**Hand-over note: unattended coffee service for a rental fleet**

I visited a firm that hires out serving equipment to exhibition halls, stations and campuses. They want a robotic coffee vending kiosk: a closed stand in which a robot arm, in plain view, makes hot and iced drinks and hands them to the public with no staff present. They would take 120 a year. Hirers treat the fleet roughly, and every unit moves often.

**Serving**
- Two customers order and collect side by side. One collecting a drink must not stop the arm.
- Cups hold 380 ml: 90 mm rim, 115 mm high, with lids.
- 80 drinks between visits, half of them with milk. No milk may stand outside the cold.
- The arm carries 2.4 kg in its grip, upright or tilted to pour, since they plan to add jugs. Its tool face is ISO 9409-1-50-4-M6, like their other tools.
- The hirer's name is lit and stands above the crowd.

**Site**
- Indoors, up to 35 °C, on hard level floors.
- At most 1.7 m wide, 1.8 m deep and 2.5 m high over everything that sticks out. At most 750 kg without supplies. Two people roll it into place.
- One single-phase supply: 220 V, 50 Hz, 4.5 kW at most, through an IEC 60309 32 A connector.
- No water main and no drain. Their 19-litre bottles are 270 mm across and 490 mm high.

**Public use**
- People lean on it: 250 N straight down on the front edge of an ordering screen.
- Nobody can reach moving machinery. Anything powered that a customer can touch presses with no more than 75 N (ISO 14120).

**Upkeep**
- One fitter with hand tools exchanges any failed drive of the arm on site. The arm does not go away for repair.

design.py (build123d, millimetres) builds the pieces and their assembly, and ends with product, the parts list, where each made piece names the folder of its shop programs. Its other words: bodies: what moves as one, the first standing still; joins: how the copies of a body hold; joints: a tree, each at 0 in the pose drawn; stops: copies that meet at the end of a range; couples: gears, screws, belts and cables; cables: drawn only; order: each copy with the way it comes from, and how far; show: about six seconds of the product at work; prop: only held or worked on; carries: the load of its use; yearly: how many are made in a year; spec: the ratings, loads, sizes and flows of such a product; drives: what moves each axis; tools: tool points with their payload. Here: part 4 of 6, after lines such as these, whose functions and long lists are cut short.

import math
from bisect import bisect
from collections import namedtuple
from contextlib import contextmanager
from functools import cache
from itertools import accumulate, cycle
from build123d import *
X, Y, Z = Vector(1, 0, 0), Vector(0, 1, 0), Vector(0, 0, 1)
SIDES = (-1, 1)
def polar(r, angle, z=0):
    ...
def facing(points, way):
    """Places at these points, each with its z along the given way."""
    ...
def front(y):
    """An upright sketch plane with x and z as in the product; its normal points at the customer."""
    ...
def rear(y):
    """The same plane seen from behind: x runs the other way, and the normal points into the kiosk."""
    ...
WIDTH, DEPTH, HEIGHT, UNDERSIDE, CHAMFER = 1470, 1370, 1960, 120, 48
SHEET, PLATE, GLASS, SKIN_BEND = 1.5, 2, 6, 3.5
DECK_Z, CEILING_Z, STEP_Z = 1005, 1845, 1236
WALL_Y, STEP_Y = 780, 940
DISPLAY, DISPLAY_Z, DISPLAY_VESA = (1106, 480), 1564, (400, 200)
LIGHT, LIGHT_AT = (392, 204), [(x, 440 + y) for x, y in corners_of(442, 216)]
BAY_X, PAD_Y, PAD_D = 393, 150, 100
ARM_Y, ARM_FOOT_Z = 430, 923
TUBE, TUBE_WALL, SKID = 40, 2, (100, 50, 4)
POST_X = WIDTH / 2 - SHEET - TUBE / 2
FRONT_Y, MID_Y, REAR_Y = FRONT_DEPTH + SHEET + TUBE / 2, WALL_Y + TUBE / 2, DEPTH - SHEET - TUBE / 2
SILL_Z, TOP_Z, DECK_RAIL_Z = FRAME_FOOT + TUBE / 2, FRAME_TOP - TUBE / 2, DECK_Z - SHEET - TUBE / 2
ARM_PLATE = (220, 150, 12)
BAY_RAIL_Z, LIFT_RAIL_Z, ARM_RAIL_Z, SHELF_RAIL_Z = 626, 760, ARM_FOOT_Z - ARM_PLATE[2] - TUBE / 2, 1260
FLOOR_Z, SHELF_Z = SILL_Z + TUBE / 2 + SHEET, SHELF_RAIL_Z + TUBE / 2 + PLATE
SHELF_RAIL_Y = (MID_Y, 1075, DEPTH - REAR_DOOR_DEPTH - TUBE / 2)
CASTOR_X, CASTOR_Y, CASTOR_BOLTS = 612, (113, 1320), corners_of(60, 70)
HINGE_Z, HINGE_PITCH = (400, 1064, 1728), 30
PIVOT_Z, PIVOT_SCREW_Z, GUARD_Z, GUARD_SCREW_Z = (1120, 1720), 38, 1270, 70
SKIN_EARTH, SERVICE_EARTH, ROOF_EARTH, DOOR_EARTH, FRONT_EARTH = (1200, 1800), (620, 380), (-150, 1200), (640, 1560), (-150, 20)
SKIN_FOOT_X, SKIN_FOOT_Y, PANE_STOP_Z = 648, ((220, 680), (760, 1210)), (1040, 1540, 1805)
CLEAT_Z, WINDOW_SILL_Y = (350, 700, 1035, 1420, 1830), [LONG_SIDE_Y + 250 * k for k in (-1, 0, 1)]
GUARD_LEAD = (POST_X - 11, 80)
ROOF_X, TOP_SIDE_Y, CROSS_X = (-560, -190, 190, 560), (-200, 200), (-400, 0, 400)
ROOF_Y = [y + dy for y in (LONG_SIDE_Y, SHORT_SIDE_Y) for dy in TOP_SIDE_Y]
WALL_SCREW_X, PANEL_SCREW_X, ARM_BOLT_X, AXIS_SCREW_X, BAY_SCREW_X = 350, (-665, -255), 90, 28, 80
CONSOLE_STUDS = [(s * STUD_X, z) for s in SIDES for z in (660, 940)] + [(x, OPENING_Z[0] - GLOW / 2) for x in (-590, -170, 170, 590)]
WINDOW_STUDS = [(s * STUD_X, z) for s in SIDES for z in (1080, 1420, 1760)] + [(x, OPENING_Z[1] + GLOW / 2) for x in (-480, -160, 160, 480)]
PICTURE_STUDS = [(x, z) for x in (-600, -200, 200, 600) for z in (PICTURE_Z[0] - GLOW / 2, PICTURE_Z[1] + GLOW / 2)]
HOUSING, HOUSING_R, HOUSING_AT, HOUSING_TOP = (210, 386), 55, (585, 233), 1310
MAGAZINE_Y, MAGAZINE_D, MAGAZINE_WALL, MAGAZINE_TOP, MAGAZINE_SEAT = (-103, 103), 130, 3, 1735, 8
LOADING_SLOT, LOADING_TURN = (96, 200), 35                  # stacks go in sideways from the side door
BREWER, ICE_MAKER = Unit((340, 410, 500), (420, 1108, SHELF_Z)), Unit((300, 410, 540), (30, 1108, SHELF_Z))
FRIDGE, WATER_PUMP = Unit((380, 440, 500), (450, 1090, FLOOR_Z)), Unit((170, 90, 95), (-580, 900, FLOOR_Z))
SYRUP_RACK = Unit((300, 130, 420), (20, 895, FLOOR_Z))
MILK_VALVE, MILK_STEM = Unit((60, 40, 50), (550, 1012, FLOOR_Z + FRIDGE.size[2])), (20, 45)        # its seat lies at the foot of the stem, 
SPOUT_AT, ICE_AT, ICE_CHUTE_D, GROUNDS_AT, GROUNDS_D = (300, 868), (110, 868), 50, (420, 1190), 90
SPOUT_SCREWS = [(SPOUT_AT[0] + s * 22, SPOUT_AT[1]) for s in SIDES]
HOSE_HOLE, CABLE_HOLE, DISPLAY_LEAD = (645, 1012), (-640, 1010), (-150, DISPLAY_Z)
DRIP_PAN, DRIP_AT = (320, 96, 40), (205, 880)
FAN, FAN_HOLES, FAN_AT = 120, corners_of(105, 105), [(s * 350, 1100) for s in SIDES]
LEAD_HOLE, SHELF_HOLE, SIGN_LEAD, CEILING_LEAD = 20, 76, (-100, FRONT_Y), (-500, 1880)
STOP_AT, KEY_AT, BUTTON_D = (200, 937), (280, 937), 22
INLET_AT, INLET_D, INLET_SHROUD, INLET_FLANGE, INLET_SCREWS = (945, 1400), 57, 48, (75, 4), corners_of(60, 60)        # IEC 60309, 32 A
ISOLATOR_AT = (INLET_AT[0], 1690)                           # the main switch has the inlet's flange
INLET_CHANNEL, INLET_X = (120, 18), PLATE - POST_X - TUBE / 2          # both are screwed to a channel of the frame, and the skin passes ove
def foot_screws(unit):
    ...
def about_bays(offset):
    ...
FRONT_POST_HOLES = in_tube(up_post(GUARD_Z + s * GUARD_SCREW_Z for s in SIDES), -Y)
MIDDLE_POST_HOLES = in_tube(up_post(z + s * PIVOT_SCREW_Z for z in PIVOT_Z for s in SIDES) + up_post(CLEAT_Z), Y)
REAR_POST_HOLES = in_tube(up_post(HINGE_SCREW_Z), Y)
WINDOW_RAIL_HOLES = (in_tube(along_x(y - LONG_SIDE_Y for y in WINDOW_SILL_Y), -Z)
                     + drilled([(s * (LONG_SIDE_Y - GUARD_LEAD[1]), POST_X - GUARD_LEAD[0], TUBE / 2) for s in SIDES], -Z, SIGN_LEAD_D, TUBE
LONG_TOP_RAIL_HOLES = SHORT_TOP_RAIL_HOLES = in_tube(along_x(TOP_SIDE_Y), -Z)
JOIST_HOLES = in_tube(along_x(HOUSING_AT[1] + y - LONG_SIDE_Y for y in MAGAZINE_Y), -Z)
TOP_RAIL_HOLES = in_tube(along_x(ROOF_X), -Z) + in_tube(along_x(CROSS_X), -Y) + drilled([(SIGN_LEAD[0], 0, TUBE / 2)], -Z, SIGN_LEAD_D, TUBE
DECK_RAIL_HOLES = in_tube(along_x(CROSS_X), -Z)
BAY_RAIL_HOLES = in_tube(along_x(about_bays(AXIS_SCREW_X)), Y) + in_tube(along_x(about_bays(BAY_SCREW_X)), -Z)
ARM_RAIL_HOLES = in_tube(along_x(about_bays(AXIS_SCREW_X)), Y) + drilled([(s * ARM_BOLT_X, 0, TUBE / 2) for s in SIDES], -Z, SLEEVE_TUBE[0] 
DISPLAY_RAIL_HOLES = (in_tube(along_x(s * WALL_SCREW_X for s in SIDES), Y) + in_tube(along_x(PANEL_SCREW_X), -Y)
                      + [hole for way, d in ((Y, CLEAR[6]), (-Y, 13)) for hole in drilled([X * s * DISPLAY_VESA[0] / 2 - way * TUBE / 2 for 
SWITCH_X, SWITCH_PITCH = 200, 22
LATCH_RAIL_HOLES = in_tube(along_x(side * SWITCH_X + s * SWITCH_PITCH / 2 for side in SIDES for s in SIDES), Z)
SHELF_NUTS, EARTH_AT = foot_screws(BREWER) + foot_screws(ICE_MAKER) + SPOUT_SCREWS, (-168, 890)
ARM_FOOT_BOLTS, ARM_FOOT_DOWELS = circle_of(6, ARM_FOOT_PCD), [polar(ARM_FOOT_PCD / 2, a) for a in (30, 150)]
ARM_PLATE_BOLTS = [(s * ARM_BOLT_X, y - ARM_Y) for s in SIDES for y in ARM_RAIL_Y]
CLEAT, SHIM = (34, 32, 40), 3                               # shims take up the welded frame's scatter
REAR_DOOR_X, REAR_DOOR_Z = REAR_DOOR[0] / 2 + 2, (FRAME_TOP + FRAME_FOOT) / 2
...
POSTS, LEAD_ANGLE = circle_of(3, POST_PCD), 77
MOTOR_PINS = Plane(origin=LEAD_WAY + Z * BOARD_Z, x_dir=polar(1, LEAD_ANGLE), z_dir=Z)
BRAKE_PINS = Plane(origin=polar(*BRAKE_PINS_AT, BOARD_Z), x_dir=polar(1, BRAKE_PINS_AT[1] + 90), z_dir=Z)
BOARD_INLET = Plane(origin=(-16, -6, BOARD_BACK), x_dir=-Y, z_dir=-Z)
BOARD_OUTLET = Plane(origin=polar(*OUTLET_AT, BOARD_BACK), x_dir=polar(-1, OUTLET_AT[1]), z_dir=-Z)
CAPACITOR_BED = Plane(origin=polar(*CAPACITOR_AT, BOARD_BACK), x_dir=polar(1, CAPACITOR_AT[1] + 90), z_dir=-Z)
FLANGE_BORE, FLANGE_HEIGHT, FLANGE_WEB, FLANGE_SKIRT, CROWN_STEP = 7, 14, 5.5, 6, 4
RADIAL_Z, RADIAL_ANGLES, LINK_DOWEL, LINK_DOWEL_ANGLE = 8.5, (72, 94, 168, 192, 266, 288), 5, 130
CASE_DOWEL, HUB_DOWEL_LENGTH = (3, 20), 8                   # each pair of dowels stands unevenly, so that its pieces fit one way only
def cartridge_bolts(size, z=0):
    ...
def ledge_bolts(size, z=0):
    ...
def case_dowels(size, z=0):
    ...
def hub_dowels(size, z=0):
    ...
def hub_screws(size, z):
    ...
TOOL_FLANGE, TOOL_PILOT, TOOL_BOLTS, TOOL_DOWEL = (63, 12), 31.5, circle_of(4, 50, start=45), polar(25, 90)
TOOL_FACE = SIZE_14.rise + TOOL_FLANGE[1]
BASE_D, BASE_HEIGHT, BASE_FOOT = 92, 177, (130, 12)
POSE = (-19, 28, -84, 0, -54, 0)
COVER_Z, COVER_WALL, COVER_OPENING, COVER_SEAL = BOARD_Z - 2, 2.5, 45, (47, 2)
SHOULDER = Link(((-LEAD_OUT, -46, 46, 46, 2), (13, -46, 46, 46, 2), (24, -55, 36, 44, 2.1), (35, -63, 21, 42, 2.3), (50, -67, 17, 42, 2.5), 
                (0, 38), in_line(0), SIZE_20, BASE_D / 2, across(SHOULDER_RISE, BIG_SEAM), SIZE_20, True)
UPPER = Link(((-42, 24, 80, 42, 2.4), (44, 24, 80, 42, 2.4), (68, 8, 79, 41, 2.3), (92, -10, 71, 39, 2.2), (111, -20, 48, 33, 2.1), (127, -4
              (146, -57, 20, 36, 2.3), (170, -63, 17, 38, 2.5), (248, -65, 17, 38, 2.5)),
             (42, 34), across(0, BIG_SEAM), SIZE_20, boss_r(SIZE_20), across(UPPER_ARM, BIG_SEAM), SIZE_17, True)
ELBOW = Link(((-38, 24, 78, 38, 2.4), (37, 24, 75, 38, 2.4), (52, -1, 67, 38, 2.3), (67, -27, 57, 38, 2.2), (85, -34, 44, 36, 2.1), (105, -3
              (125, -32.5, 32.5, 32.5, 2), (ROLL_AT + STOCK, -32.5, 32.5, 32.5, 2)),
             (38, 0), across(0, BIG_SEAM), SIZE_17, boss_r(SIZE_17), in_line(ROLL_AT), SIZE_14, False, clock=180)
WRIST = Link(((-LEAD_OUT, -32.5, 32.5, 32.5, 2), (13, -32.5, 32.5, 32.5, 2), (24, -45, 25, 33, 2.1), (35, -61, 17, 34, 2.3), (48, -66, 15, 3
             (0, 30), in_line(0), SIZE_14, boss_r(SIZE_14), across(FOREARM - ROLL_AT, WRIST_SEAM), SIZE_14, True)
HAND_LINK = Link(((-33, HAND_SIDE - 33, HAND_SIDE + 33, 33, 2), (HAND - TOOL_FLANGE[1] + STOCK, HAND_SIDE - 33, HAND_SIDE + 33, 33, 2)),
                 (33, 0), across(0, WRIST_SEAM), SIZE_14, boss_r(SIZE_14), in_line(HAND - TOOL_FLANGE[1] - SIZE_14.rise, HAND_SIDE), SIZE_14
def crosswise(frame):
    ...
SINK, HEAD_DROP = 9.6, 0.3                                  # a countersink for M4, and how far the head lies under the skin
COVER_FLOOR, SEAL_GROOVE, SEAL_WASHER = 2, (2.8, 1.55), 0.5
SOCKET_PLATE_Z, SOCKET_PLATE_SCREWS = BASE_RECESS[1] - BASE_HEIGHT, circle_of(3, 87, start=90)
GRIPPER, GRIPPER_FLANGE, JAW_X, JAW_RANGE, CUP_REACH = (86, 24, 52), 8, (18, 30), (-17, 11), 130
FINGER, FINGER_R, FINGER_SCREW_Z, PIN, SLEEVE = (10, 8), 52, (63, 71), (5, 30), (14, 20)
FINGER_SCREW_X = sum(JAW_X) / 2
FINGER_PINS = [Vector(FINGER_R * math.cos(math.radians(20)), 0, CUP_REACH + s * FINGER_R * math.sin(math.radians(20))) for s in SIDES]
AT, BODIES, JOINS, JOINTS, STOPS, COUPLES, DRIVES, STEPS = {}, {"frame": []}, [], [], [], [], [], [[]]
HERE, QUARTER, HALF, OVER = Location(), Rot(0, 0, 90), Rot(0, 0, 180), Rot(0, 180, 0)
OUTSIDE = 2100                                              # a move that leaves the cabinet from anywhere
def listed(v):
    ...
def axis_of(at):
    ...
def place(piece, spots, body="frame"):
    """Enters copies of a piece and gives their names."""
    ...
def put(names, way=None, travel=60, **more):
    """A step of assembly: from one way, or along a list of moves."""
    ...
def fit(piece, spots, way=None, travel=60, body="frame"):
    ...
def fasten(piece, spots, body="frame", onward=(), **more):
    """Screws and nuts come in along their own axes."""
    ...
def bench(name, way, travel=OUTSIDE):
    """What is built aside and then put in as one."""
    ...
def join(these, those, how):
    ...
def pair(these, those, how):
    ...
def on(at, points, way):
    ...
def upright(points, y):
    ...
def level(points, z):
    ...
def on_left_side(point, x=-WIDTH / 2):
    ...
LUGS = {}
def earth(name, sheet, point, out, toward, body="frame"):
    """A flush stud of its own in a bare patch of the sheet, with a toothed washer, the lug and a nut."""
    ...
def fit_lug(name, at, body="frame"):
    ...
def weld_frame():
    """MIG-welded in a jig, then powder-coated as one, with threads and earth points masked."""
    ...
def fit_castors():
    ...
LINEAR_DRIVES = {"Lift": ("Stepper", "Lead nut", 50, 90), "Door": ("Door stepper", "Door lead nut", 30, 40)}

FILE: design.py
def fit_axis(name, kind, at, travel, mounts, switches):
    """A lead screw draws a slider along a profile rail, between two buffers."""
    low, screw, (stepper, lead_nut, rated, peak) = -travel - AXIS_END, f"{name} screw", LINEAR_DRIVES[kind]
    with bench(f"{name} axis", [-Y * 14, Z * OUTSIDE] if kind == "Lift" else -Y, 120):
        frame = fit(f"{kind} frame", at)
        buffers = [fit("Buffer", on(at, [(0, -9, z)], way), -Y)[0] for z, way in ((AXIS_END - PLATE, Z), (low + PLATE, -Z))]
        join(buffers, frame, "glue")
        carriage = place("Carriage", at, name)
        put(place(f"{kind} rail", at) + carriage, -Y)
        fasten("Screw M3x10", on(at, [(0, RAIL_SEAT - PLATE - RAIL[1], z) for z in rail_screws(travel)], -Y))
        fasten("Nut M3", on(at, [(0, 0, z) for z in rail_screws(travel)], Y))
        fit("Slider", at, -Y, body=name)
        fasten("Screw M3x20", on(at, upright(CARRIAGE_SCREWS, SLIDER_FRONT + SLIDER_SEAT), -Y), name)
        foot = at * Pos(0, SCREW_Y, low)
        motor, spindle, nut = place(stepper, foot), place(f"{kind} screw", foot, screw), place(lead_nut, at * Pos(0, SCREW_Y, -SLIDER[2] / 2), name)
        put(motor + spindle + nut, -Z, travel + 80)
        fasten("Button screw M3x6", on(foot, level(STEPPER_SCREWS, PLATE), Z))
        fasten("Screw M3x8", on(at, [(x, SCREW_Y + y, -SLIDER[2] / 2 - NUT_FLANGE) for x, y in NUT_SCREWS], -Z), name)
        fit("Home switch", on(at, upright(switches, 0), -Y), Y, 20)
        fasten("Switch nut", on(at, upright(switches, 0), Y))
    for s in SIDES:
        for spot in on(at, [(s * AXIS_SCREW_X, -PLATE, z) for z in mounts], -Y):
            fasten("Button screw M5x12", [spot], onward=[X * s * 30, Z * OUTSIDE] if kind == "Lift" else ())
    JOINTS.append({"name": name, "type": "slide", "on": "frame", "moves": name, "at": listed((at * Pos(0, CARRIAGE_Y / 2, 0)).position), "axis": [0, 0, -1], "range": [0, travel]})
    JOINTS.append({"name": screw, "type": "hinge", "on": "frame", "moves": screw, "at": listed(foot.position), "axis": [0, 0, 1]})
    STOPS.extend({"joint": name, "at": end, "between": carriage + [buffer]} for end, buffer in zip((0, travel), buffers))
    COUPLES.append({"follows": screw, "drive": name, "ratio": 360 / LEAD, "between": spindle + nut, "unit": True})
    DRIVES.append({"joint": name, "by": motor + spindle, "rated": rated, "peak": peak, "speed": 100, "brake": True})


def fit_shutter(side, hand, bay):
    """The left bay has the same roof and shutter, turned over."""
    body, turn, pivot = f"{hand} shutter", HERE if side > 0 else OVER, bay * Pos(-side * SHUTTER_REACH, PAD_Y, 0)
    motor_at, hub_at = pivot * Pos(0, 0, BAY_Z[1]), pivot * Pos(0, 0, SHUTTER_Z - SHUTTER_SHEET / 2)
    unit = put(place("Shutter motor", motor_at) + place("Shutter shaft", motor_at, body), -Z, 45)
    fasten("Button screw M4x8", on(motor_at, level(SHUTTER_MOTOR_SCREWS, SHEET), Z))
    switch = Pos(side * SHUTTER_SWITCH_AT[0], SHUTTER_SWITCH_AT[1], 0)
    fit("Shutter switch", hub_at * switch * Pos(0, 0, -1.5), Z, 70)
    fit("Sensor nut", motor_at * switch * OVER, -Z, 30)
    fit("Sensor nut", motor_at * switch * Pos(0, 0, SHEET), Z, 50)
    with bench(body, Z, 20):
        fit("Shutter", pivot * Pos(0, 0, SHUTTER_Z) * turn, body=body)
        fit("Shutter hub", hub_at, -Z, body=body)
        fasten("Button screw M3x6", on(hub_at, level(HUB_SCREWS, -HUB_FLANGE[1]), -Z), body)
    fasten("Set screw M4x4", on(hub_at, [(0, SHAFT_FLAT + 4, SET_SCREW_AT.Z)], Y), body)
    JOINTS.append({"name": body, "type": "hinge", "on": "frame", "moves": body, "at": listed(motor_at.position), "axis": [0, 0, -side], "range": [0, SHUTTER_SWING],
                   "after": {f"{hand} lift": LIFT_TRAVEL}})
    DRIVES.append({"joint": body, "by": unit, "rated": 1, "peak": 2, "speed": 120})

def fit_bay(side, hand):
    bay, lift, door = Pos(side * BAY_X, 0, 0), f"{hand} lift", f"{hand} door"
    lift_at, door_at = bay * Pos(0, *LIFT_AT), bay * Pos(0, *DOOR_AT)
    fit_axis(door, "Door", door_at, DOOR_TRAVEL, DOOR_MOUNTS, DOOR_SWITCHES)
    with bench(f"{hand} bay", [Y * 41, Z * OUTSIDE]):
        floor = fit("Bay floor", bay)
        walls = [fit("Bay side", bay * Pos(0, 0, BAY_MIDDLE) * turn, X * s)[0] for s, turn in zip(SIDES, (OVER, HERE))]
        join(walls + fit("Bay drain", bay * Pos(0, BAY_DRAIN_Y, BAY_Z[0]), -Z), floor, "weld")
        join(fit("Bay roof", bay * Pos(0, 0, BAY_Z[1] + SHEET / 2) * (HERE if side > 0 else OVER), Z), walls, "weld")
        fit("Grommet", bay * Pos(0, SCREEN_LEAD_Y, BAY_Z[1]), Z, 10)
        fit_shutter(side, hand, bay)
        for s, turn in zip(SIDES, (OVER, HERE)):
            for piece, z in (("Cup sensor", BAY_MIDDLE - SENSOR_DROP), ("Bay lamp", BAY_MIDDLE + SENSOR_DROP)):
                spot = on(bay, [(s * (BAY_HALF + SHEET), SENSOR_Y, z)], X * s)
                fit(piece, spot, -X * s, 30)
                fit("Sensor nut", spot, X * s, 30)
        join(fit("Inner wiper", bay * Pos(0, BAY_LIP[0], BAY_Z[0] + BAY_LIP[1]) * HALF, -Y), floor, "glue")
    fit("Bay washer", on(bay, level(BAY_SCREWS, BAY_Z[0] + SHEET), Z), Z, 15)
    fasten("Button screw M5x12", on(bay, level(BAY_SCREWS, BAY_Z[0] + SHEET + BAY_WASHER), Z))
    fit_axis(lift, "Lift", lift_at, LIFT_TRAVEL, LIFT_MOUNTS, LIFT_SWITCHES)
    fit("Door spacer", on(door_at, upright(LOAD_SCREWS, SLIDER_FRONT), -Y), -Y, body=door)
    with bench(f"{hand} pickup door", -Y, 100):
        leaf = fit("Pickup door", bay * Pos(0, DOOR_Y, DOOR_Z), body=door)
        join(fit("Door edge", bay * Pos(0, DOOR_Y + DOOR[1] / 2, DOOR_Z + DOOR[2]), Z, 20, door), leaf, "glue")
    fasten("Bolt M4x20", on(door_at, upright(LOAD_SCREWS, DOOR_Y - DOOR_AT[0]), -Y), door)        # a spanner reaches them from the side, behind the front
    for s, turn in zip(SIDES, (OVER, HERE)):
        with bench(f"{hand} door guide {SIDES.index(s) + 1}", [X * s * 10, -Y * 100]):
            fit("Door guide", bay * Pos(s * GUIDE_X, BAY_Y[0], GUIDE_MIDDLE) * turn)
            fit("Shut switch", on(bay, [(s * (GUIDE_X + GUIDE_GROOVE[0] + 0.3 + SWITCH_TIP), BAY_Y[0] + GROOVE_Y, SHUT_Z)], -X * s), X * s, 30)
            fasten("Switch nut", [bay * Plane(origin=(s * (GUIDE_X + GUIDE[0]), BAY_Y[0] + GROOVE_Y, SHUT_Z), x_dir=Y, z_dir=X * s).location])
    fasten("Button screw M4x12", on(bay, [(s * GUIDE_SCREW_X, BAY_Y[0] + SHEET, z) for s in SIDES for z in GUIDE_SCREW_Z], Y))
    with bench(f"{hand} pad", [-Y * 20, Z * 1100]):
        fit("Lift arm", lift_at, body=lift)
        fit("Cup pad", bay * Pos(0, PAD_Y, PAD_Z), Z, body=lift)
        fasten("Button screw M4x10", on(bay, [(x, PAD_Y + y, PAD_Z - LIFT_ARM[1]) for x, y in PAD_SCREWS], -Z), lift)
    fasten("Button screw M4x12", on(lift_at, upright(LOAD_SCREWS, SLIDER_FRONT - LIFT_ARM[1]), -Y), lift, [X * side * 60, Z * OUTSIDE])


def fit_room():
    plate = fit("Arm plate", Pos(0, ARM_Y, ARM_FOOT_Z - ARM_PLATE[2]), Z, 1100)
    join(fit("Dowel 6x20", on(BASE_AT, level(ARM_FOOT_DOWELS, -BASE_HEIGHT - ARM_PLATE[2]), Z), Z, 20), plate, "press")
    bolts = [(x, ARM_Y + y) for x, y in ARM_PLATE_BOLTS]
    fasten("Screw M8x60", facing(level(bolts, ARM_FOOT_Z), Z))
    fasten("Nut M8", facing(level(bolts, ARM_RAIL_Z - TUBE / 2), -Z))
    fit("Deck", Pos(0, 0, DECK_Z), [Z * 20, -Y * 1100])
    fit("Inner wall", HERE, [-Y * 300, Z * 20, -Y * 800])
    fasten("Button screw M5x12", facing(upright(WALL_SCREWS, WALL_Y - SHEET), -Y))
    fasten("Button screw M5x12", facing([(x, y, z) for x in CROSS_X for y, z in ((FRONT_Y, DECK_Z), (WALL_FOOT_Y, DECK_Z + SHEET))], Z))
    fit("Display", Pos(0, WALL_Y - SHEET, DISPLAY_Z), -Y, 800)
    fasten("Button screw M6x12", facing(upright(DISPLAY_BOLTS, WALL_Y + TUBE_WALL), Y), onward=[Y * TUBE])
    with bench("ceiling", Z, 200):
        ceiling = fit("Ceiling", Pos(0, 0, CEILING_Z))
        join(fit("Ceiling light", [Pos(x, y, CEILING_Z) for x, y in LIGHT_AT], Z), ceiling, "glue")
        for y, way in ((FRONT_Y + TUBE / 2, Y), (WALL_Y - SHIM, -Y)):
            fit("Grommet", facing(upright([CEILING_LEAD], y), way), way, 10)
    fit("Ceiling shim", facing([(x, WALL_Y, TOP_Z) for x in CROSS_X], -Y), Z)
    for y, way in ((FRONT_Y + TUBE / 2 + SHEET, Y), (WALL_Y - SHIM - SHEET, -Y)):
        fasten("Button screw M5x12", facing([(x, y, TOP_Z) for x in CROSS_X], way))
    pan = fit("Drip pan", Pos(*DRIP_AT, DECK_Z), [Z * 70, -Y * 1000])
    join(pan, ["Deck-1"], "rests")
    join(fit("Drip grille", Pos(*DRIP_AT, DECK_Z + 1 - SHEET), [Z * 70, -Y * 1000]), pan, "rests")


def fit_unit(piece, unit, lift=10):
    name = fit(piece, Pos(unit.at), [Z * lift, Y * 700])
    fasten("Button screw M4x8", facing(level(foot_screws(unit), unit.at[2] + PLATE), Z))
    return name


def fit_service_bay():
    board = PANEL_PLANE.location
    fit("Shelf grommet", Pos(*CABLE_HOLE, SHELF_Z - PLATE), Z, 10)
    fit("Hose grommet", Pos(*HOSE_HOLE, SHELF_Z - PLATE), Z, 10)
    fit_lug("frame", Pos(*EARTH_AT, SHELF_Z))
    with bench("control box", [X * 20, Y * 700]):
        fit("Control box", board)
        fit("Shelf grommet", [Pos(*CABLE_HOLE, BOX_Z[0]), Pos(*BOX_LEAD, BOX_Z[1] - PLATE)], Z, 10)
    with bench("electrical panel", Y, 700):
        plate = fit("Electrical panel", board)
        holes = [(IO_BOARD_AT[0] + x, IO_BOARD_AT[1] + y) for x, y in IO_BOARD_HOLES]
        join(fit("Standoff", on(board, level(holes, 0), Z), -Y, 12), plate, "press")
        join(fit("Clinch nut", on(board, level(DIN_SCREWS, 0), -Z), -Y, 10), plate, "press")
        fit("IO board", board * Pos(*IO_BOARD_AT, IO_STAND), Y)
        fasten("Button screw M3x6", on(board, level(holes, IO_STAND + BOARD), Z))
        rails = fit("DIN rail", [board * Pos(0, y, PLATE) for y in DIN_ROWS], Y)
        fasten("Button screw M4x8", on(board, level(DIN_SCREWS, PLATE + DIN[3]), Z))
        for piece, (row, xs, _) in SWITCHGEAR.items():
            for x in xs:
                join(fit(piece, board * Pos(x, DIN_ROWS[row], PLATE), X, DIN_LENGTH + 50), [rails[row]], "clamp")
    fasten("Button screw M5x20", on(board, level(PANEL_SCREWS, PLATE), Z))
    for piece, point in (("Mains inlet", INLET_AT), ("Isolator", ISOLATOR_AT)):
        at = on_left_side(point, INLET_X)
        fit(piece, at, -X, 70)
        fasten("Button screw M4x10", on(at, level(INLET_SCREWS, INLET_FLANGE[1]), Z))
    with bench("control cover", [Y * 40, X * 20, Y * 400]):
        cover = board * Pos(0, 0, BOX_FRONT)
        fit("Control cover", cover)
        fit("Fan", cover * Pos(*BOX_FAN), -Y)
        fasten("Button screw M4x30", on(cover, level(BOX_FAN_SCREWS, PLATE), Z))
        fasten("Nut M4", on(cover, level(BOX_FAN_SCREWS, -FAN_DEPTH), -Z))
    fasten("Button screw M4x12", on(board, level(BOX_SCREWS, BOX_FRONT + PLATE), Z))
    with bench("spouts", [Z * 70, Y * 600]):
        spout = Pos(*SPOUT_AT, SHELF_Z)
        holder = fit("Spout block", spout)
        join(fit("Spout tube", [spout * Pos(p - Z * SPOUT_DROP) for p in SPOUT_TUBES], Z, 80), holder, "weld")
    fasten("Screw M4x20", facing(level(SPOUT_SCREWS, SHELF_Z + SPOUT_BLOCK[1]), Z))
    fit_unit("Brewer", BREWER, 60)
    ice_maker = fit_unit("Ice maker", ICE_MAKER, 60)
    join(fit("Duct tape", Pos(ICE_MAKER.at[0], ICE_MAKER_BACK, EXHAUST_Z), Y, 80), ice_maker, "glue")
    fit_unit("Water pump", WATER_PUMP)
    rack_at, back = Pos(SYRUP_RACK.at), -SYRUP_RACK.size[1] / 2
    with bench("syrup rack", [Z * 30, Y * 700]):
        rack = fit("Syrup rack", rack_at)
        fit("Syrup pump", [rack_at * rear(back + SHEET).location * Pos(x, SYRUP_PUMP_Z) for x in SYRUP_X], Y)
        fasten("Button screw M3x8", on(rack_at, [(x + dx, back, SYRUP_PUMP_Z) for x in SYRUP_X for dx, _ in SYRUP_PUMP_SCREWS], -Y))
    fasten("Button screw M4x8", facing(level(foot_screws(SYRUP_RACK), FLOOR_Z + SHEET), Z))
    join(fit("Syrup bottle", [rack_at * Pos(x, 15, SHEET) for x in SYRUP_X], [Z * 55, Y * 700]), rack, "rests")
    fridge = fit_unit("Fridge", FRIDGE)
    fit_unit("Milk valve", MILK_VALVE, 60)
    join(fit("Grounds bin", Pos(*GROUNDS_AT, FLOOR_Z + FRIDGE.size[2]), Y, 400), fridge, "rests")
    join(fit("Leak sensor", Pos(*LEAK_AT, FLOOR_Z), [Z * 10, Y * 500]), ["Floor-1"], "glue")
    with bench("waste bucket", [Z * 30, Y * 400]):
        bucket, lid_at = fit("Waste bucket", Pos(*BUCKET_AT, FLOOR_Z)), Pos(*BUCKET_AT, FLOOR_Z + BUCKET[1])
        with bench("bucket lid", Z, 80):
            lid = fit("Bucket lid", lid_at)
            fit("Float switch", lid_at * Pos(FLOAT_AT), -Z, 20)
            fit("Sensor nut", lid_at * Pos(*FLOAT_AT, PLATE), Z, 20)
        join(lid, bucket, "rests")
    join(fit("Water bottle", [Pos(*p, FLOOR_Z) for p in WATER_AT], Y, 400) + bucket, ["Floor-1"], "rests")
    switches = [Pos(s * SWITCH_X, SHELF_RAIL_Y[2], SHELF_RAIL_Z - TUBE / 2) for s in SIDES]
    fit("Door switch", switches, Y, 80)
    fasten("Screw M5x25", [spot for at in switches for spot in on(at, [(s * SWITCH_PITCH / 2, 0, -16) for s in SIDES], -Z)])


def fit_joint(name, size, seat, output, fixed, driven, limits, rated, peak):
    """Builds a cartridge, pushes it into its link and screws it to the ledge."""
    n, out, motor, spun = size.number, axis_of(seat), seat * Pos(0, 0, size.back), f"{name} rotor"
    with bench(f"{name} cartridge", out, 100):
        cup = fit(f"Motor cup {n}", motor, body=fixed)
        join(fit("Dowel 3x20", on(motor, case_dowels(size, LEDGE_Z - 5), Z), out, 20, fixed), cup, "press")
        winding = fit(f"Stator {n}", motor, out, 30, fixed)
        join(winding, cup, "glue")
        with bench(spun, out, 50):
            shaft = fit("Rotor shaft", motor, body=spun)
            join(fit("Tube bush", motor, -out, 10, spun), shaft, "press")
            magnets = fit(f"Rotor {n}", motor, -out, 40, spun)
            join(magnets, shaft, "glue")
            outer_rings = []
            for z, way in ((-SHIELD, out), (MOTOR_END - BALL_BEARING[2], -out)):
                inner = place("Bearing inner ring", motor * Pos(0, 0, z), spun)
                outer_rings += place("Bearing outer ring", motor * Pos(0, 0, z), fixed)
                put(inner + outer_rings[-1:], way, 25)
                join(inner, shaft, "press")
        pair(outer_rings, fit(f"Front shield {n}", motor, out, 25, fixed) + cup, "glue")
        race, hub = place(f"Output bearing outer {n}", seat, fixed), place(f"Output bearing inner {n}", output, driven)
        flex, wave = place(f"Flexspline {n}", output, driven), place(f"Wave generator {n}", seat, spun)
        put(race + hub + flex + wave + place(f"Circular spline {n}", seat, fixed), out, 20)
        join(wave, shaft, "glue")
        join(fit(f"Lip seal {n}", seat, out, 10, fixed), race, "press")
        fasten("Screw M3x30", on(motor, cartridge_bolts(size, CASE_GRIP), Z), fixed)
        brake = "Wrist brake" if size is SIZE_14 else "Brake"
        coil, disc = place(f"{brake} body", motor, fixed), place(f"{brake} disc", motor, spun)
        put(coil + disc, -out, 15)
        join(disc, shaft, "glue")
        join(fit("Motor encoder ring", motor, -out, 10, spun), shaft, "glue")
        tube = fit(f"Wire tube {n}", output, -out, 105, driven)
        join(tube, hub, "glue")
        fit("Board post", on(motor, level(POSTS, BRAKE_END), -Z), -out, 20, fixed)
        strips = {"Motor": motor * MOTOR_PINS.location, "Brake": motor * BRAKE_PINS.location}
        for kind, at in strips.items():
            join(fit(f"{kind} header", at, -out, 10, fixed), coil, "glue")
        with bench(f"{name} board", -out, 12):
            board = fit("Drive board", motor * Pos(0, 0, BOARD_BACK), body=fixed)
            for kind, at in strips.items():
                join(fit(f"{kind} socket", at, out, 10, fixed), board, "solder")
            join(fit("Bulk capacitor", motor * CAPACITOR_BED.location, -out, 10, fixed), board, "solder")
            sockets = fit("Board socket", [motor * frame.location for frame in (BOARD_INLET, BOARD_OUTLET)], -out, 12, fixed)
            join(sockets, board, "solder")
        join(fit("Output encoder ring", motor, -out, 12, driven), tube, "clamp")
        plugs = fit("Inlet plug", motor * BOARD_INLET.location, -out, 10, fixed) + fit("Outlet plug", motor * BOARD_OUTLET.location, -out, 10, fixed)
        pair(plugs, sockets, "snap")
        join(put(place("Cable tie", motor * BOARD_OUTLET.location, fixed), in_place="tied"), plugs[1:], "tie")
        fit("Cover post", on(motor, level(POSTS, BOARD_BACK), -Z), -out, 10, fixed)
    fasten("Screw M3x35", on(motor, ledge_bolts(size, CASE_GRIP), Z), fixed)
    join(fit(f"Dowel {size.hub_screw}x8", on(output, hub_dowels(size, size.rise + HUB_RISE - HUB_DOWEL_LENGTH / 2), Z), out, 10, driven), hub, "press")
    flange = fit("Tool flange", output * Pos(0, 0, size.rise), out, 20, driven) if driven == "flange" else fit(f"Output flange {n}", output, out, 25, driven)
    fasten(f"Screw M{size.hub_screw}x10", on(output, hub_screws(size, size.rise + FLANGE_WEB), Z), driven)
    hinge = {"type": "hinge", "on": fixed, "at": listed(seat.position), "axis": listed(out)}
    JOINTS.extend([{"name": name, "moves": driven, "range": limits, **hinge}, {"name": spun, "moves": spun, **hinge}])
    COUPLES.append({"follows": spun, "drive": name, "ratio": -100, "between": wave + flex, "unit": True})
    DRIVES.append({"joint": name, "by": winding + magnets, "rated": rated, "peak": peak, "speed": 180, "brake": True})
    return flange


# joint, its limits from straight, rated and peak torque; the body that it drives, with its casting and cover
AXES = [("J1", (-360, 360), 40, 80, "shoulder", SHOULDER, "Shoulder link", "Shoulder cover"),
        ("J2", (-120, 120), 40, 80, "upper arm", UPPER, "Upper arm link", "Elbow cover"),
        ("J3", (-120, 110), 24, 54, "elbow", ELBOW, "Elbow link", None),
        ("J4", (-360, 360), 10, 28, "wrist", WRIST, "Wrist link", "Wrist cover"),
        ("J5", (-110, 110), 10, 28, "hand", HAND_LINK, "Hand link", None),
        ("J6", (-360, 360), 10, 28, "flange", None, None, None)]
BASE_AT = Pos(0, ARM_Y, ARM_FOOT_Z + BASE_HEIGHT) * Rot(0, 0, -90)
MOTOR_AT, LINK_AT, OUTPUT_AT, SOCKET_AT = [], [], [], []


def fit_drive(k, seat, size, fixed, clock=0):
    """Joint k in its seat, with the socket that feeds the next link."""
    (name, limits, rated, peak, driven, link, *_), angle = AXES[k], POSE[k]
    output, cartridge = seat * Rot(0, 0, angle), seat * Rot(0, 0, clock)
    flange = fit_joint(name, size, cartridge, output, fixed, driven, [end - angle for end in limits], rated, peak)
    MOTOR_AT.append(cartridge * Pos(0, 0, size.back))
    OUTPUT_AT.append(output)
    if link:
        SOCKET_AT.append(output * Pos(0, 0, size.rise + FLANGE_WEB) * (HERE if crosswise(link.socket) else HALF))
        join(fit("Joint socket" if size is SIZE_20 else "Wrist socket", SOCKET_AT[-1], axis_of(seat), 20, driven), flange, "glue")
    else:
        join(fit("Tool plug", output * Pos(0, 0, size.rise + FLANGE_WEB), axis_of(seat), 20, driven), flange, "glue")


def fit_link(k):
    """A link gets its joint and cover on the bench, and is then plugged in, slid on, pinned and screwed."""
    (*_, body, link, casting, cover), output = AXES[k], OUTPUT_AT[k]
    LINK_AT.append(output * link.socket.location.inverse())
    seat = LINK_AT[-1] * link.seat.location
    with bench(casting, axis_of(output), 50):
        shell = fit(casting, LINK_AT[-1], body=body)
        fit_drive(k + 1, seat, link.seat_size, body, link.clock)
        if cover:
            motor = MOTOR_AT[-1]
            with bench(cover, -axis_of(seat), 30):
                fit(cover, LINK_AT[-1], body=body)
                fit("Cover seal", motor * Pos(0, 0, COVER_Z - SEAL_GROOVE[1] / 2), axis_of(seat), 10, body)
            fit("Seal washer", on(motor, level(POSTS, POSTS_END - COVER_FLOOR), -Z), -axis_of(seat), 20, body)
            fasten("Screw M2.5x6", on(motor, level(POSTS, POSTS_END - COVER_FLOOR - SEAL_WASHER), -Z), body)
    length = 16 if link is SHOULDER else 10
    dowel, *screws = (output * facing([polar(link.socket_r - HEAD_DROP, a, RADIAL_Z)], polar(1, a))[0] for a in (LINK_DOWEL_ANGLE, *RADIAL_ANGLES))
    join(fasten(f"Pull dowel 5x{length}", [dowel], body), shell, "press")
    fasten(f"Countersunk screw M4x{length}", screws, body)


def fit_arm():
    with bench("arm", [Z * 115, -Y * 700]):
        fit("Arm base", BASE_AT)
        fit_drive(0, BASE_AT, SIZE_20, "frame")
        with bench("base socket", -Z):
            plate = BASE_AT * Pos(0, 0, SOCKET_PLATE_Z)
            fit("Socket plate", plate)
            fit("Base socket", plate * Pos(0, 0, -SHEET) * OVER, -Z)
            fit("Button nut", plate, Z)
        fasten("Button screw M3x6", on(plate, level(SOCKET_PLATE_SCREWS, -SHEET), -Z))
        for k in range(len(AXES) - 1):
            fit_link(k)
        tool = OUTPUT_AT[-1] * Pos(0, 0, TOOL_FACE)
        case, jaws = place("Gripper case", tool, "flange"), place("Gripper jaw", tool, "jaw") + place("Second jaw", tool * HALF, "other jaw")
        put(case + jaws, axis_of(tool), 20)
        fasten("Screw M6x16", on(tool, level(TOOL_BOLTS, GRIPPER_FLANGE), Z), "flange")
        down = Plane(tool).y_dir
        for body, jaw, s, at in zip(("jaw", "other jaw"), jaws, (1, -1), (tool, tool * HALF)):
            with bench(f"{body} finger", axis_of(tool), 30):
                finger = fit("Finger", at, body=body)
                pins = fit("Finger pin", on(at, [p - Y * s * FINGER[1] / 2 for p in FINGER_PINS], Y * s), down, 15, body)
                join(pins, finger, "press")
                pair(fit("Finger sleeve", on(at, [p + Y * s * FINGER[1] / 2 for p in FINGER_PINS], Y * s), down, 30, body), pins, "press")
            fasten("Screw M3x12", on(at, [(FINGER_SCREW_X, -FINGER[1] / 2, z) for z in FINGER_SCREW_Z], -Y), body)
            JOINTS.append({"name": body, "type": "slide", "on": "flange", "moves": body, "at": listed((at * Pos(FINGER_SCREW_X, 0, GRIPPER[2] - 6)).position),
                           "axis": listed(Plane(at).x_dir), "range": list(JAW_RANGE)})
            STOPS.extend({"joint": body, "at": end, "between": [jaw] + case} for end in JAW_RANGE)
        COUPLES.append({"follows": "other jaw", "drive": "jaw", "ratio": 1, "between": jaws[::-1], "unit": True})
        DRIVES.append({"joint": "jaw", "by": case + jaws[:1], "rated": 30, "peak": 50, "speed": 50, "brake": True})
    for spot in on(BASE_AT, level(ARM_FOOT_BOLTS, BASE_FOOT[1] - BASE_HEIGHT), Z):
        fit("Screw M6x20", spot, [Z * 100, X * math.copysign(150, spot.position.X), -Y * 900])
    for s, turn in zip(SIDES, (HERE, HALF)):                # bedded in silicone, which is cut to reach the foot's screws
        join(fit("Base collar", Pos(0, ARM_Y, DECK_Z) * turn, [Y * s * 100, Z * 20, X * 200, -Y * 900]), ["Deck-1"], "glue")


def fit_housing(side, kind):
    at = Pos(side * HOUSING_AT[0], HOUSING_AT[1], DECK_Z) * (HERE if side > 0 else HALF)
    seats = [at * Pos(0, y, HOUSING_HEIGHT - SHEET) for y in MAGAZINE_Y]
    with bench(f"{kind} housing", [Z * 5, -Y * 500]):
        base = fit("Housing base", at)
        skin = fit("Housing skin", at, Z)
        join(skin, base + fit("Housing top", at * Pos(0, 0, HOUSING_HEIGHT), Z), "weld")
        units = [fit(f"{kind} dispenser", seat, [-Z * 130, Y * (HOUSING_AT[1] - seat.position.Y), -X * side * 220])[0] for seat in seats]
        fasten("Button screw M4x8", [spot for seat in seats for spot in on(seat, level(DISPENSER_SCREWS, SHEET), Z)])
    fasten("Button screw M5x12", on(at, [(0, y, SHEET) for y in MAGAZINE_Y], Z), onward=[Z * HOUSING_HEIGHT, -Y * 500])
    fit("Deck grommet", at * Pos(*HOUSING_LEAD, -SHEET), Z, 10)
    pair(fit(f"{kind} tube", [seat * Pos(0, 0, -MAGAZINE_SEAT) * Rot(0, 0, side * LOADING_TURN) for seat in seats], [Z * 20, -Y * 500]), units, "rests")


def fit_side(side, hand):
    door, turn = f"{hand} side door", HERE if side > 0 else OVER
    guard, pivots = Pos(side * POST_X, FRONT_Y + TUBE / 2, GUARD_Z) * turn, [Pos(side * PIVOT_X, PIVOT_Y, z) * turn for z in PIVOT_Z]
    bush = Pos(side * GUARD_LEAD[0], GUARD_LEAD[1], DECK_RAIL_Z - TUBE / 2) * OVER
    join(fit("Cable bush", bush, [-Z * 50.5, X * side * 60]), [f"Window rail-{SIDES.index(side) + 1}"], "glue")
    lock = fit("Guard lock", guard, X * side)
    fasten("Button screw M5x12", on(guard, [(0, GUARD_EAR, s * GUARD_SCREW_Z) for s in SIDES], Y))
    stops = [f"Pane stop-{k}" for k, at in enumerate(AT["Pane stop"], 1) if axis_of(at).Z * side > 0]
    pair(fit("Buffer", facing([(side * PANE_STOP_X, PANE_BUFFER_Y, z) for z in PANE_STOP_Z], -X * side), X * side), stops, "glue")
    with bench(door, X * side, 100):
        pane = fit("Side pane", Pos(side * (WIDTH - GLASS) / 2, 0, 0), body=door)
        hinges = [put(place("Pivot leaf", at, door) + place("Pivot bracket", at), -X * side) for at in pivots]
        keeper = fit("Keeper", guard, -X * side, body=door)
        join([leaf for leaf, _ in hinges] + keeper, pane, "glue")
    fasten("Button screw M5x16", facing([(side * POST_X, WALL_Y - PIVOT_EAR, z + s * PIVOT_SCREW_Z) for z in PIVOT_Z for s in SIDES], -Y))
    with bench(f"{hand} skin", X * side, 120):
        skin = fit(f"{hand.title()} skin", HERE)
        join(fit("Skin cleat", [Pos(0, 0, z) * (OVER if side > 0 else HERE) for z in CLEAT_Z], -X * side), skin, "weld")
        earth(f"{hand} skin", skin, (side * (WIDTH / 2 - SHEET), *SKIN_EARTH), -X * side, Z)
    from_front = [-X * side * 45, -Y * DEPTH]
    for z in CLEAT_Z:                                       # above the deck they come through the liner's window
        way = [-Y * 170, Z * (DISPLAY_Z - z)] * (z > DECK_Z) + from_front
        fit("Skin shim", facing([(side * POST_X, WALL_Y, z)], -Y), [Z * 28, *way])
        fasten("Button screw M5x16", facing([(side * POST_X, WALL_Y - SHIM - SHEET, z)], -Y), onward=way)
    with bench(f"{hand} service panel", X * side, 120):
        earth(f"{hand} service panel", fit(f"{hand.title()} service panel", HERE), (side * (WIDTH / 2 - SHEET), *SERVICE_EARTH), -X * side, Z)
        if side < 0:
            for piece, point in (("Stop button", STOP_AT), ("Key switch", KEY_AT)):
                fit(piece, on_left_side(point), -X)
                fit("Button nut", on_left_side(point) * Pos(0, 0, -SHEET) * OVER, X)
    fasten("Button screw M5x8", facing([(side * SKIN_FOOT_X, y, UNDERSIDE) for row in SKIN_FOOT_Y for y in row], -Z))
    fasten("Button screw M5x12", facing([(side * POST_X, y, DECK_Z) for y in WINDOW_SILL_Y], Z), onward=[-Y * 50, Z * 420, *from_front])
    # The guard lock's bolt holds the door shut until the key switch has stopped the arm and had it drawn back; its ejector then offers the edge, and it swings by hand
    JOINTS.append({"name": door, "type": "hinge", "on": "frame", "moves": door, "at": listed(pivots[0].position), "axis": [0, 0, side], "range": [0, 90], "holds_by": "hand"})
    STOPS.extend({"joint": door, "at": end, "between": meeting} for end, meeting in ((0, keeper + lock), (90, hinges[0])))


def fit_console():
    face, back = SHEET, CONSOLE_BACK
    with bench("console", Y, 120):
        console = fit("Console", HERE)
        join(fit("Pocket box", Pos(0, back, POCKET_Z), Y) + fit("Recess box", Pos(0, back, RECESS_Z), Y), console, "weld")
        join(fit("Hatch head", [Pos(s * BAY_X, 0, HATCH_HEAD_Z) for s in SIDES], Y), console, "weld")
        join(fit("Stud M4x10", facing(upright(PRINTER_STUDS, face), Y), -Y, 14), console, "press")
        slide, drawer_at = "printer drawer", Pos(0, back, POCKET_Z)
        with bench("printer", Y, 100):
            printer = put(place("Receipt printer", Pos(0, back, BEZEL_Z)) + place("Printer drawer", drawer_at, slide))
            join(fit("Paper roll", on(drawer_at, [(0, *PAPER_AT)], X), Z, 110, slide), printer[1:], "rests")
        fasten("Nut M4", facing(upright(PRINTER_STUDS, back + 2), Y))
        join(fit("Pocket lid", drawer_at * Pos(0, DRAWER_Y[0], 0), -Y, body=slide), printer[1:], "glue")
        join(fit("Light curtain", [Pos(x, back, HATCH_Z) for x in about_bays((HATCH[0] + CURTAIN[0]) / 2 + 1)], Y), console, "glue")
        for s, hand, turn in zip(SIDES, ("left", "right"), (HERE, HALF)):                  # bedded in polyurethane, which seals them to the console
            at = Pos(s * (BAY_X - GUTTER_SHIFT), GUTTER_Y, GUTTER_Z)
            with bench(f"{hand} gutter", Y, 60):
                gutter = fit("Gutter", at * turn)
                fit("Drain elbow", at * Pos(-s * GUTTER_DRAIN, 0, -GUTTER[2]), -Z, 15)
                join(fit("Outer wiper", at * Pos(s * GUTTER_SHIFT, GUTTER[1] / 2, 0), Y, 15), gutter, "glue")
            join(gutter, console, "glue")
        join(fit("Receipt bezel", front(face).location * Pos(0, BEZEL_Z), -Y), console, "glue")
        for kind, x, z in (("Recess", 0, RECESS_Z), ("Hatch", -BAY_X, HATCH_Z), ("Hatch", BAY_X, HATCH_Z)):
            light = fit(f"{kind} light", Pos(x, face, z), -Y)
            join(light, console + fit(f"{kind} mask", Pos(x, face - ACRYLIC, z), -Y), "glue")
        for s in SIDES:
            at = front(face).location * Pos(s * READER_X, READER_Z)
            put(place("Card reader", at) if s < 0 else place("Code reader", at) + place("Scan window", at), -Y)
            fasten("Button screw M3x5", on(at, level(READER_SCREWS, -SHEET), -Z))
    JOINTS.append({"name": slide, "type": "slide", "on": "frame", "moves": slide, "at": [0, back + sum(DRAWER_Y) / 2, POCKET_Z], "axis": [0, -1, 0], "range": [0, DRAWER_TRAVEL], "holds_by": printer})
    STOPS.extend({"joint": slide, "at": end, "between": printer[::-1]} for end in (0, DRAWER_TRAVEL))

def fit_front():
    with bench("front", -Y, 250):
        surround = fit("Front surround", HERE)
        for piece, points in (("Stud M4x10", CONSOLE_STUDS + WINDOW_STUDS), ("Stud M4x15", PICTURE_STUDS)):
            join(fit(piece, facing(upright(points, 0), Y), -Y, 19), surround, "press")
        earth("front", surround, (*FRONT_EARTH, UNDERSIDE + SHEET), Z, X)
        fit_console()
        frame = fit("Window frame", HERE, Y, 120)
        fasten("Nut M4", facing(upright(CONSOLE_STUDS + WINDOW_STUDS, CONSOLE_BACK), Y))
        join(fit("Front pane", HERE, Y, 120), frame, "glue")
        fit("Picture panel", Pos(0, SHEET, 0), Y, 120)
        fit("Backlight", Pos(0, SHEET + ACRYLIC, 0), Y, 120)
        fasten("Nut M4", facing(upright(PICTURE_STUDS, SHEET + ACRYLIC + BACKLIGHT), Y))
        join(fit("Window strip", HERE, -Y) + fit("Picture strip", HERE, -Y), surround, "glue")
    fasten("Button screw M4x8", facing([(s * CASTOR_X, FRONT_Y, UNDERSIDE) for s in SIDES], -Z))


def fit_screen(side, hand):
    """Its four screws are driven from inside the bay, with the pickup door down."""
    bay = Pos(side * BAY_X, 0, 0)
    screen = bay * SCREEN_PLANE.location
    with bench(f"{hand} screen", -Y, 60):
        wedge = fit("Screen wedge", bay)
        join(fit("Clinch nut", on(bay, upright(WEDGE_SCREWS, 0), -Y), -Y, 10), wedge, "press")
        join(fit("Nut bar", bay * front(0).location * Pos(0, BOLT_Z), -Y, 240) + fit("Screen case", screen, axis_of(screen)), wedge, "weld")
        glass = fit("Touch screen", screen, axis_of(screen))
        join(fit("Screen bezel", screen, axis_of(screen)), glass, "glue")
        fasten("Button screw M4x8", on(screen, level(SCREEN_VESA, -SCREEN[2]), -Z))
    for piece, points in (("Button screw M5x30", WEDGE_BOLTS), ("Button screw M4x25", WEDGE_SCREWS)):
        fasten(piece, on(bay, upright(points, FRONT_Y - TUBE / 2), Y), onward=[Y * 12, -Z * 170, -Y * 400], aside={name: [0, 0, -DOOR_TRAVEL] for name in BODIES[f"{hand} door"]})


def fit_roof():
    top = Pos(0, 0, HEIGHT)
    with bench("roof", Z, 60):
        earth("roof", fit("Roof", top), (*ROOF_EARTH, HEIGHT - SHEET), -Z, Y)
        fit("Fan", [top * Pos(x, y, -SHEET) for x, y in FAN_AT], -Z)
        holes = [(x + dx, y + dy) for x, y in FAN_AT for dx, dy in FAN_HOLES]
        fasten("Button screw M4x30", on(top, level(holes, 0), Z))
        fasten("Nut M4", on(top, level(holes, -SHEET - FAN_DEPTH), -Z))
    fasten("Button screw M5x12", on(top, [(s * POST_X, y, 0) for s in SIDES for y in ROOF_Y], Z) + facing([(x, DEPTH, TOP_Z) for x in CROSS_X], Y))
    with bench("sign", Z, 60):
        rim = fit("Sign rim", top)
        foot = fit("Sign foot", top, -Z)
        back = fit("Sign back", top * Pos(0, SIGN_DEPTH - SHEET, 0), Y)
        join(rim + foot, back, "weld")
        join(fit("Sign lamp", top * Pos(0, SIGN_DEPTH - SHEET, SIGN_HEIGHT / 2 + 30), -Y), back, "glue")
    fasten("Button screw M5x16", on(top, [(x, FRONT_Y, SHEET) for x in ROOF_X], Z))
    join(fit("Cable bush", top * Pos(*SIGN_LEAD, SHEET), Z, 55), foot, "glue")
    with bench("sign face", -Y, 70):
        face = fit("Sign face", top)
        join(fit("Sign boss", on(top, upright(SIGN_SCREWS, SIGN_DEPTH - SHEET), -Y), Y), face, "glue")
    fasten("Button screw M5x12", on(top, upright(SIGN_SCREWS, SIGN_DEPTH), Y))


# Each lock of a rear door: its place, kind, reach, how its tongue points, and what the tongue catches
LOCKS = [("lower", "Short lock", SHORT_LOCK_REACH, HALF, "Door stop-1"), ("middle", "Lock", LOCK_REACH, HERE, "Latch rail-1"), ("upper", "Short lock", SHORT_LOCK_REACH, HERE, "Door stop-2")]


def fit_rear_door(side, hand):
    door, locks = f"{hand} rear door", [f"{hand} {height} lock" for height, *_ in LOCKS]
    hinges = [Pos(side * HINGE_X, DEPTH, z) * (HERE if side > 0 else OVER) for z in HINGE_Z]
    barrels = [rear(DEPTH).location * Pos(-side * LOCK_X, z) for z in LOCK_Z]
    screws = {s: [spot for at in hinges for spot in on(at, [(s * HINGE_REACH, LEAF, k * HINGE_PITCH / 2) for k in SIDES], Y)] for s in SIDES}
    with bench(door, Y, 100):
        leaf = fit(f"{hand.title()} rear door", Pos(side * REAR_DOOR_X, DEPTH, REAR_DOOR_Z), body=door)
        stiffener = fit("Door stiffener", Pos(side * STIFFENER_X, DEPTH - SHEET - STIFFENER[1] / 2, REAR_DOOR_Z), -Y, body=door)
        join(stiffener + fit(f"{hand.title()} duct", HERE, -Y, body=door), leaf, "weld")           # in short stitches
        earth(door, leaf, (side * DOOR_EARTH[0], DEPTH - SHEET, DOOR_EARTH[1]), -Y, Z, door)
        for at in hinges:
            put(place("Hinge post leaf", at) + place("Hinge door leaf", at, door), Y)
        fasten("Button screw M5x12", screws[-1], door)
        fasten("Nut M5", [at * Pos(0, 0, -LEAF - SHEET) * OVER for at in screws[-1]], door)
        for lock, barrel, (_, kind, *_) in zip(locks, barrels, LOCKS):
            put(place(f"{kind} body", barrel, door) + place(f"{kind} spindle", barrel, lock), Y, 70)
            fit("Lock nut", barrel * Pos(0, 0, -SHEET) * OVER, -Y, 70, door)
    fasten("Button screw M5x16", screws[1])
    JOINTS.append({"name": door, "type": "hinge", "on": "frame", "moves": door, "at": [side * HINGE_X, DEPTH + HINGE_RISE, HINGE_Z[1]], "axis": [0, 0, -side],
                   "range": [0, 181], "after": dict.fromkeys(locks, 90), "holds_by": "hand"})
    STOPS.append({"joint": door, "at": 0, "between": leaf + ["Latch rail-1"]})
    for lock, barrel, z, (_, _, reach, turn, keeper) in zip(locks, barrels, LOCK_Z, LOCKS):
        way = [-Y * 20, Z * 200] if z > SHELF_Z else [Z * ((LIFT_RAIL_Z + ARM_RAIL_Z) / 2 - z), -Y * DEPTH]
        tongue = fit("Lock tongue", barrel * turn * Pos(0, 0, -reach), [-Y * 10, *way], body=lock)
        fasten("Button screw M4x8", on(barrel, [(0, 0, -reach - TONGUE)], -Z), lock, way)
        JOINTS.append({"name": lock, "type": "hinge", "on": door, "moves": lock, "at": listed(barrel.position), "axis": [0, side, 0], "holds_by": tongue + [keeper]})


def fit_rivet_nuts(before):
    """The screws into the thin tubes have rivet nuts, which are set as soon as the frame is coated."""
    tubes = {"Front post": FRONT_POST_HOLES, "Middle post": MIDDLE_POST_HOLES, "Rear post": REAR_POST_HOLES, "Window rail": WINDOW_RAIL_HOLES,
             "Top rail": TOP_RAIL_HOLES, "Long top rail": LONG_TOP_RAIL_HOLES, "Short top rail": SHORT_TOP_RAIL_HOLES, "Joist": JOIST_HOLES,
             "Deck rail": DECK_RAIL_HOLES, "Bay rail": BAY_RAIL_HOLES, "Arm rail": ARM_RAIL_HOLES, "Display rail": DISPLAY_RAIL_HOLES, "Latch rail": LATCH_RAIL_HOLES}
    heads = [at.position for at in AT["Button screw M5x12"] + AT["Button screw M5x16"] + AT["Button screw M5x20"] + AT["Screw M5x25"]]
    STEPS.append([])
    for piece, holes in tubes.items():
        for k, at in enumerate(AT[piece], 1):
            spots = [spot for hole in holes if hole.sink for spot in on(at, [hole.at], -hole.along)]
            join(fasten("Rivet nut", [spot for spot in spots if any((spot.position - head).length < 17 for head in heads)]), [f"{piece}-{k}"], "crimp")
    STEPS[0][before:before] = STEPS.pop()


weld_frame()
FRAME_STEPS = len(STEPS[0])
fit_castors()
for side, hand in zip(SIDES, ("left", "right")):
    fit_bay(side, hand)
fit_room()
fit_service_bay()
fit_arm()
fit_housing(-1, "Cup")
fit_housing(1, "Lid")
for k, (side, hand) in enumerate(zip(SIDES, ("left", "right")), 1):
    join(fit("Cup", Pos(side * BAY_X, PAD_Y, PAD_Z + PAD_HEIGHT), -Y, 300, f"{hand} lift"), [f"Cup pad-{k}"], "rests")
for side, hand in zip(SIDES, ("left", "right")):
    fit_side(side, hand)
    fit_rear_door(side, hand)
fit_front()
for side, hand in zip(SIDES, ("left", "right")):
    fit_screen(side, hand)
fit_roof()
fit_rivet_nuts(FRAME_STEPS)


# ---------------------------------------------------------------- cables and hoses
# 220 V 50 Hz, 21 A at most: inlet > isolator, both on the left side with their terminals inside the control box > 30 mA device > four breakers: brewer 16 A,
#   ice maker 6 A, fridge 6 A, controls 10 A.
# Protective earth, 4 mm2, goes unswitched from the inlet's earth pin to the terminal block, whose foot bonds the rail and the panel. From there it goes to both supplies, the brewer,
#   the ice maker and the fridge, and to a stud each on the frame, the front, the four side sheets, the roof and both rear doors. Both supplies' minus poles are tied to it there.
# 48 V 20 A from the arm supply > 16 A fuse > two contactors in series > shunt regulator with inrush limiter > base socket > six drive boards in a chain, each with
#   100 uF and a suppressor diode. All axes at rated torque and top speed draw 16 A, which the 1 mm2 cores bear; 12 A pass J2's plug, and 4 A the wrist's.
#   The computer slows the arm so that it never draws more than 600 W.
#   Each board feeds its motor (4 A, 8 A peak) and its brake (0.17 A, wrist 0.08 A) and reads its magnet ring and its code disc; the last feeds the gripper (0.5 A).
# 24 V 20 A from the control supply > fuse module > computer (which feeds the readers), router, screens, printer, display, ceiling, sign, box fan, IO board and safety relay.
#   Six safe outputs of the relay (2 A each) feed the four steppers (lifts 1.5 A, doors 1 A) and the two shutter motors (0.5 A), whose drivers are built in.
#   A stepper's driver reads its own home switches.
# CAN is two lines without stubs, each on an isolated port of the computer, with 120 ohms switched in at both ends and nowhere else.
#   Arm, 1 Mbit/s: computer (120) > base socket > the six drive boards > gripper (120).
#   Cabinet, 250 kbit/s: IO board (120) > safety relay > computer > left lift > left door > left shutter > right shutter > right door > right lift (120).
# The computer orders each drink from the brewer and the ice maker over an RS-232 lead each, and gets their ready, done, empty and bin-full messages back.
# No milk stands outside the fridge. The milk valve opens the hose to the milk only while a drink draws it. After each such drink the brewer sends 60 ml of water at 85 C
#   down the rinse hose, through the valve and up the whole milk hose (11 ml) and the frother, and lets it run off through its drain into the bucket.
# The IO board switches the water pump (1.5 A), three syrup pumps, the milk valve, four dispensers and the lamps, and feeds the roof fans. It reads two light barriers, the bucket's float,
#   the leak sensor, the pump's empty contact and the fridge's alarm. A full bucket or a leak stops the pump, the ice maker and sales; so does a missing cup,
#   which the gripper's jaws find.
# The safety relay reads, each in two channels, the stop button, both rear door switches, both guard locks, and in each bay the door's shut switches, the shutter's
#   switch and the light curtain; the contactors' mirror contacts come back to it, and it reports to the computer.
#   The arm has power only while, in each bay, the door or the shutter is shut; a lift or shutter only while its door is shut; a door only behind a shut shutter.
#   A broken curtain leaves the door powered: the relay signals it on a lead of its own to the driver, which opens the door fully at once and keeps it open until the curtain
#   has been clear for 2 s. The driver also opens it if closing takes more than 25 N. A door that is forced stops the arm, unless its shutter is shut.
#   A stop ramps the arm down for 0.3 s, then drops both contactors, and the brakes close. The fridge stays on.
#   The key switch, turned left, stops the arm and, once both contactors have dropped, has the relay draw back the guard locks' bolts with 24 V; turned right, it resets the relay.
CABLES = []


def cable(d, finish, stations):
    CABLES.append({"d": d, "finish": finish, "through": [[body, listed(point), listed(way.normalized())] for body, point, way in stations]})


def run(d, finish, *corners, then=()):
    """A fixed cable or hose along straight legs, with a bend of four diameters at each corner."""
    pts = [Vector(p) for p in corners]
    legs = [b - a for a, b in zip(pts, pts[1:])]
    stations = [(pts[0], legs[0])]
    for corner, before, after in zip(pts[1:], legs, legs[1:]):
        back = min(4 * d, before.length * 0.49, after.length * 0.49)
        stations += [(corner - before.normalized() * back, before), (corner + after.normalized() * back, after)]
    cable(d, finish, [("frame", *station) for station in stations + [(pts[-1], legs[-1])]] + list(then))


def terminal(name, copy=0, end=-1, shift=0):
    """The way out of a device on the panel: its lower or upper terminal, a stub, and a point clear in front of the switchgear."""
    row, xs, size = SWITCHGEAR[name]
    x, y, z = PANEL_PLANE.from_local_coords((xs[copy] + shift, DIN_ROWS[row] + end * size[1] / 2, 22))
    return [(x, y, z), (x, y, z + end * 45), (x, LOOM_Y, z + end * 45)]


LOOM_Y, DUCT_Y, DUCT_Z, ATTIC_Z = CABLE_HOLE[1], 600, 440, 1928
LANES = cycle([(x, y) for y in range(-28, 29, 7) for x in range(-28, 29, 7) if math.hypot(x, y) < 30])
UPPER_LANES = cycle([(x, y) for y in range(-18, 19, 9) for x in range(-18, 19, 9)])


def up(start, d, finish, x, *tail, then=()):
    """From the panel out through the top of its box, and across under the roof as far as x."""
    dx, dy = next(UPPER_LANES)
    px, y, z, (x0, _, z0) = BOX_LEAD[0] + dx, LOOM_Y + dy, ATTIC_Z + dx / 3, start[-1]
    low = min(z0, BOX_Z[1] - 45)
    lead = [*start[:-1], (x0, y, z0), *([(x0, y, low)] if low < z0 - 20 else []), *([(px, y, low)] if abs(px - x0) > 30 else []), (px, y, z), (x, y, z)]
    _, ty, tz = tail[0]
    run(d, finish, *lead, *([(x, ty, z)] if abs(ty - y) > 30 < abs(tz - z) else []), *tail, then=then)


def down(start, d, finish, *tail, z=DUCT_Z):
    """From the panel through the shelf, along the left side and across behind the bays to its load."""
    dx, dy = next(LANES)
    x, y, (x0, _, z0) = CABLE_HOLE[0] + dx, LOOM_Y + dy, start[-1]
    lead = [*start[:-1], (x0, y, z0), *([(x, y, z0)] if abs(x - x0) > 30 else []), (x, y, z + dy)]
    across_y = (DUCT_Y if z == DUCT_Z else y) + dx * (z == DUCT_Z)
    bends = [(x, across_y, z + dy)] if z == DUCT_Z else []
    tx, _, tz = tail[0]
    run(d, finish, *lead, *bends, *([(tx, across_y, z + dy)] if abs(tx - x) > 30 else []), *([(tx, across_y, tz)] if abs(tz - z - dy) > 30 else []), *tail)


def link_devices(a, b, *cores):
    way = [*a, *([(b[-1][0], LOOM_Y, a[-1][2])] if abs(a[-1][2] - b[-1][2]) > 30 < abs(a[-1][0] - b[-1][0]) else []), *b[::-1]]
    for k, finish in enumerate(cores):
        run(4, finish, *(Vector(p) + (X + Y) * 4.2 * (k - (len(cores) - 1) / 2) for p in way))


def rear_terminal(point, rise):
    """The way out of a terminal on the back of the inlet or the isolator."""
    x, y, z = INLET_X + INLET_BODY, point[0], point[1] + rise
    return [(x, y, z), (x + 40, y, z), (x + 40, LOOM_Y, z)]


def to_appliance(unit, start, d, finish, shift):
    """Into the top of the brewer or the ice maker, or into the fridge's back."""
    (_, depth, high), (x, y, z) = unit
    if unit is FRIDGE:
        down(start, d, finish, (x + shift, 800, 360), (x + shift, y - depth / 2, 360))
    else:
        up(start, d, finish, x - 110 + shift, (x - 110 + shift, LOOM_Y, z + high - 130 * (unit is BREWER)))


def wire_earth():
    green, below, above = "green plastic", terminal("Terminal block", shift=14), terminal("Terminal block", end=1, shift=27)
    link_devices(rear_terminal(INLET_AT, -12), terminal("Terminal block", shift=27), green)
    for k, supply in enumerate(("Arm supply", "Control supply")):
        link_devices(terminal(supply, end=1, shift=14), terminal("Terminal block", shift=21), green)
        link_devices(terminal(supply, shift=-14), terminal("Terminal block", shift=-27 + 7 * k), "black plastic")
    for unit, start in ((BREWER, above), (ICE_MAKER, above), (FRIDGE, below)):
        to_appliance(unit, start, 4, green, 12)
    x, y, z = LUGS["frame"]
    up(above, 4, green, x, (x, y + 44, z), (x, y, z))
    x, y, z = LUGS["front"]
    down(below, 4, green, (x + 40, 15.5, 300), (x + 40, 15.5, z), (x, y, z))
    x, y, z = LUGS["roof"]
    up(above, 4, green, x, (x, y + 70, ATTIC_Z), (x, y + 44, z), (x, y, z))
    for s, hand in zip(SIDES, ("left", "right")):
        x, y, z = LUGS[f"{hand} skin"]
        up(above, 4, green, s * 660, (s * 660, y, z + 60), (x, y, z + 60), (x, y, z))
        x, y, z = LUGS[f"{hand} service panel"]
        down(below, 4, green, (s * 560, y - 120, z + 150), (x, y, z + 150), (x, y, z))
        door, corner = f"{hand} rear door", Vector(s * 660, 1300, ATTIC_Z)
        up(above, 4, green, corner.X, corner, corner + Vector(-s * 60, 22, -100), then=[(door, LUGS[door], -Z)])


def drivers(side):
    """Where the leads enter the motors of a bay's lift, door and shutter."""
    axes = ((LIFT_AT, LIFT_TRAVEL + LIFT_MOTOR_LENGTH), (DOOR_AT, DOOR_TRAVEL + DOOR_MOTOR_LENGTH))
    steppers = [Vector(side * BAY_X, y + SCREW_Y + 21, z - AXIS_END - drop + 12) for (y, z), drop in axes]
    return *steppers, Vector(side * (BAY_X - SHUTTER_REACH), PAD_Y + 88, BAY_Z[1] - 14)


def wire_bus():
    signal, (first, _, left), (*_, right) = "blue plastic", drivers(-1), drivers(1)
    down(terminal("Computer", shift=26), 3, signal, first + Y * 120, first)
    for lift, door, shutter in map(drivers, SIDES):
        run(3, signal, lift + X * 6, lift + X * 6 + Y * 40, (lift.X + 6, lift.Y + 40, door.Z), door + X * 6)
        run(3, signal, door, door + Y * 50, (shutter.X, shutter.Y + 82, door.Z + 60), shutter + Y * 82, shutter)
    run(3, signal, left + X * 6, left + X * 6 + Y * 50, right - X * 6 + Y * 50, right - X * 6)
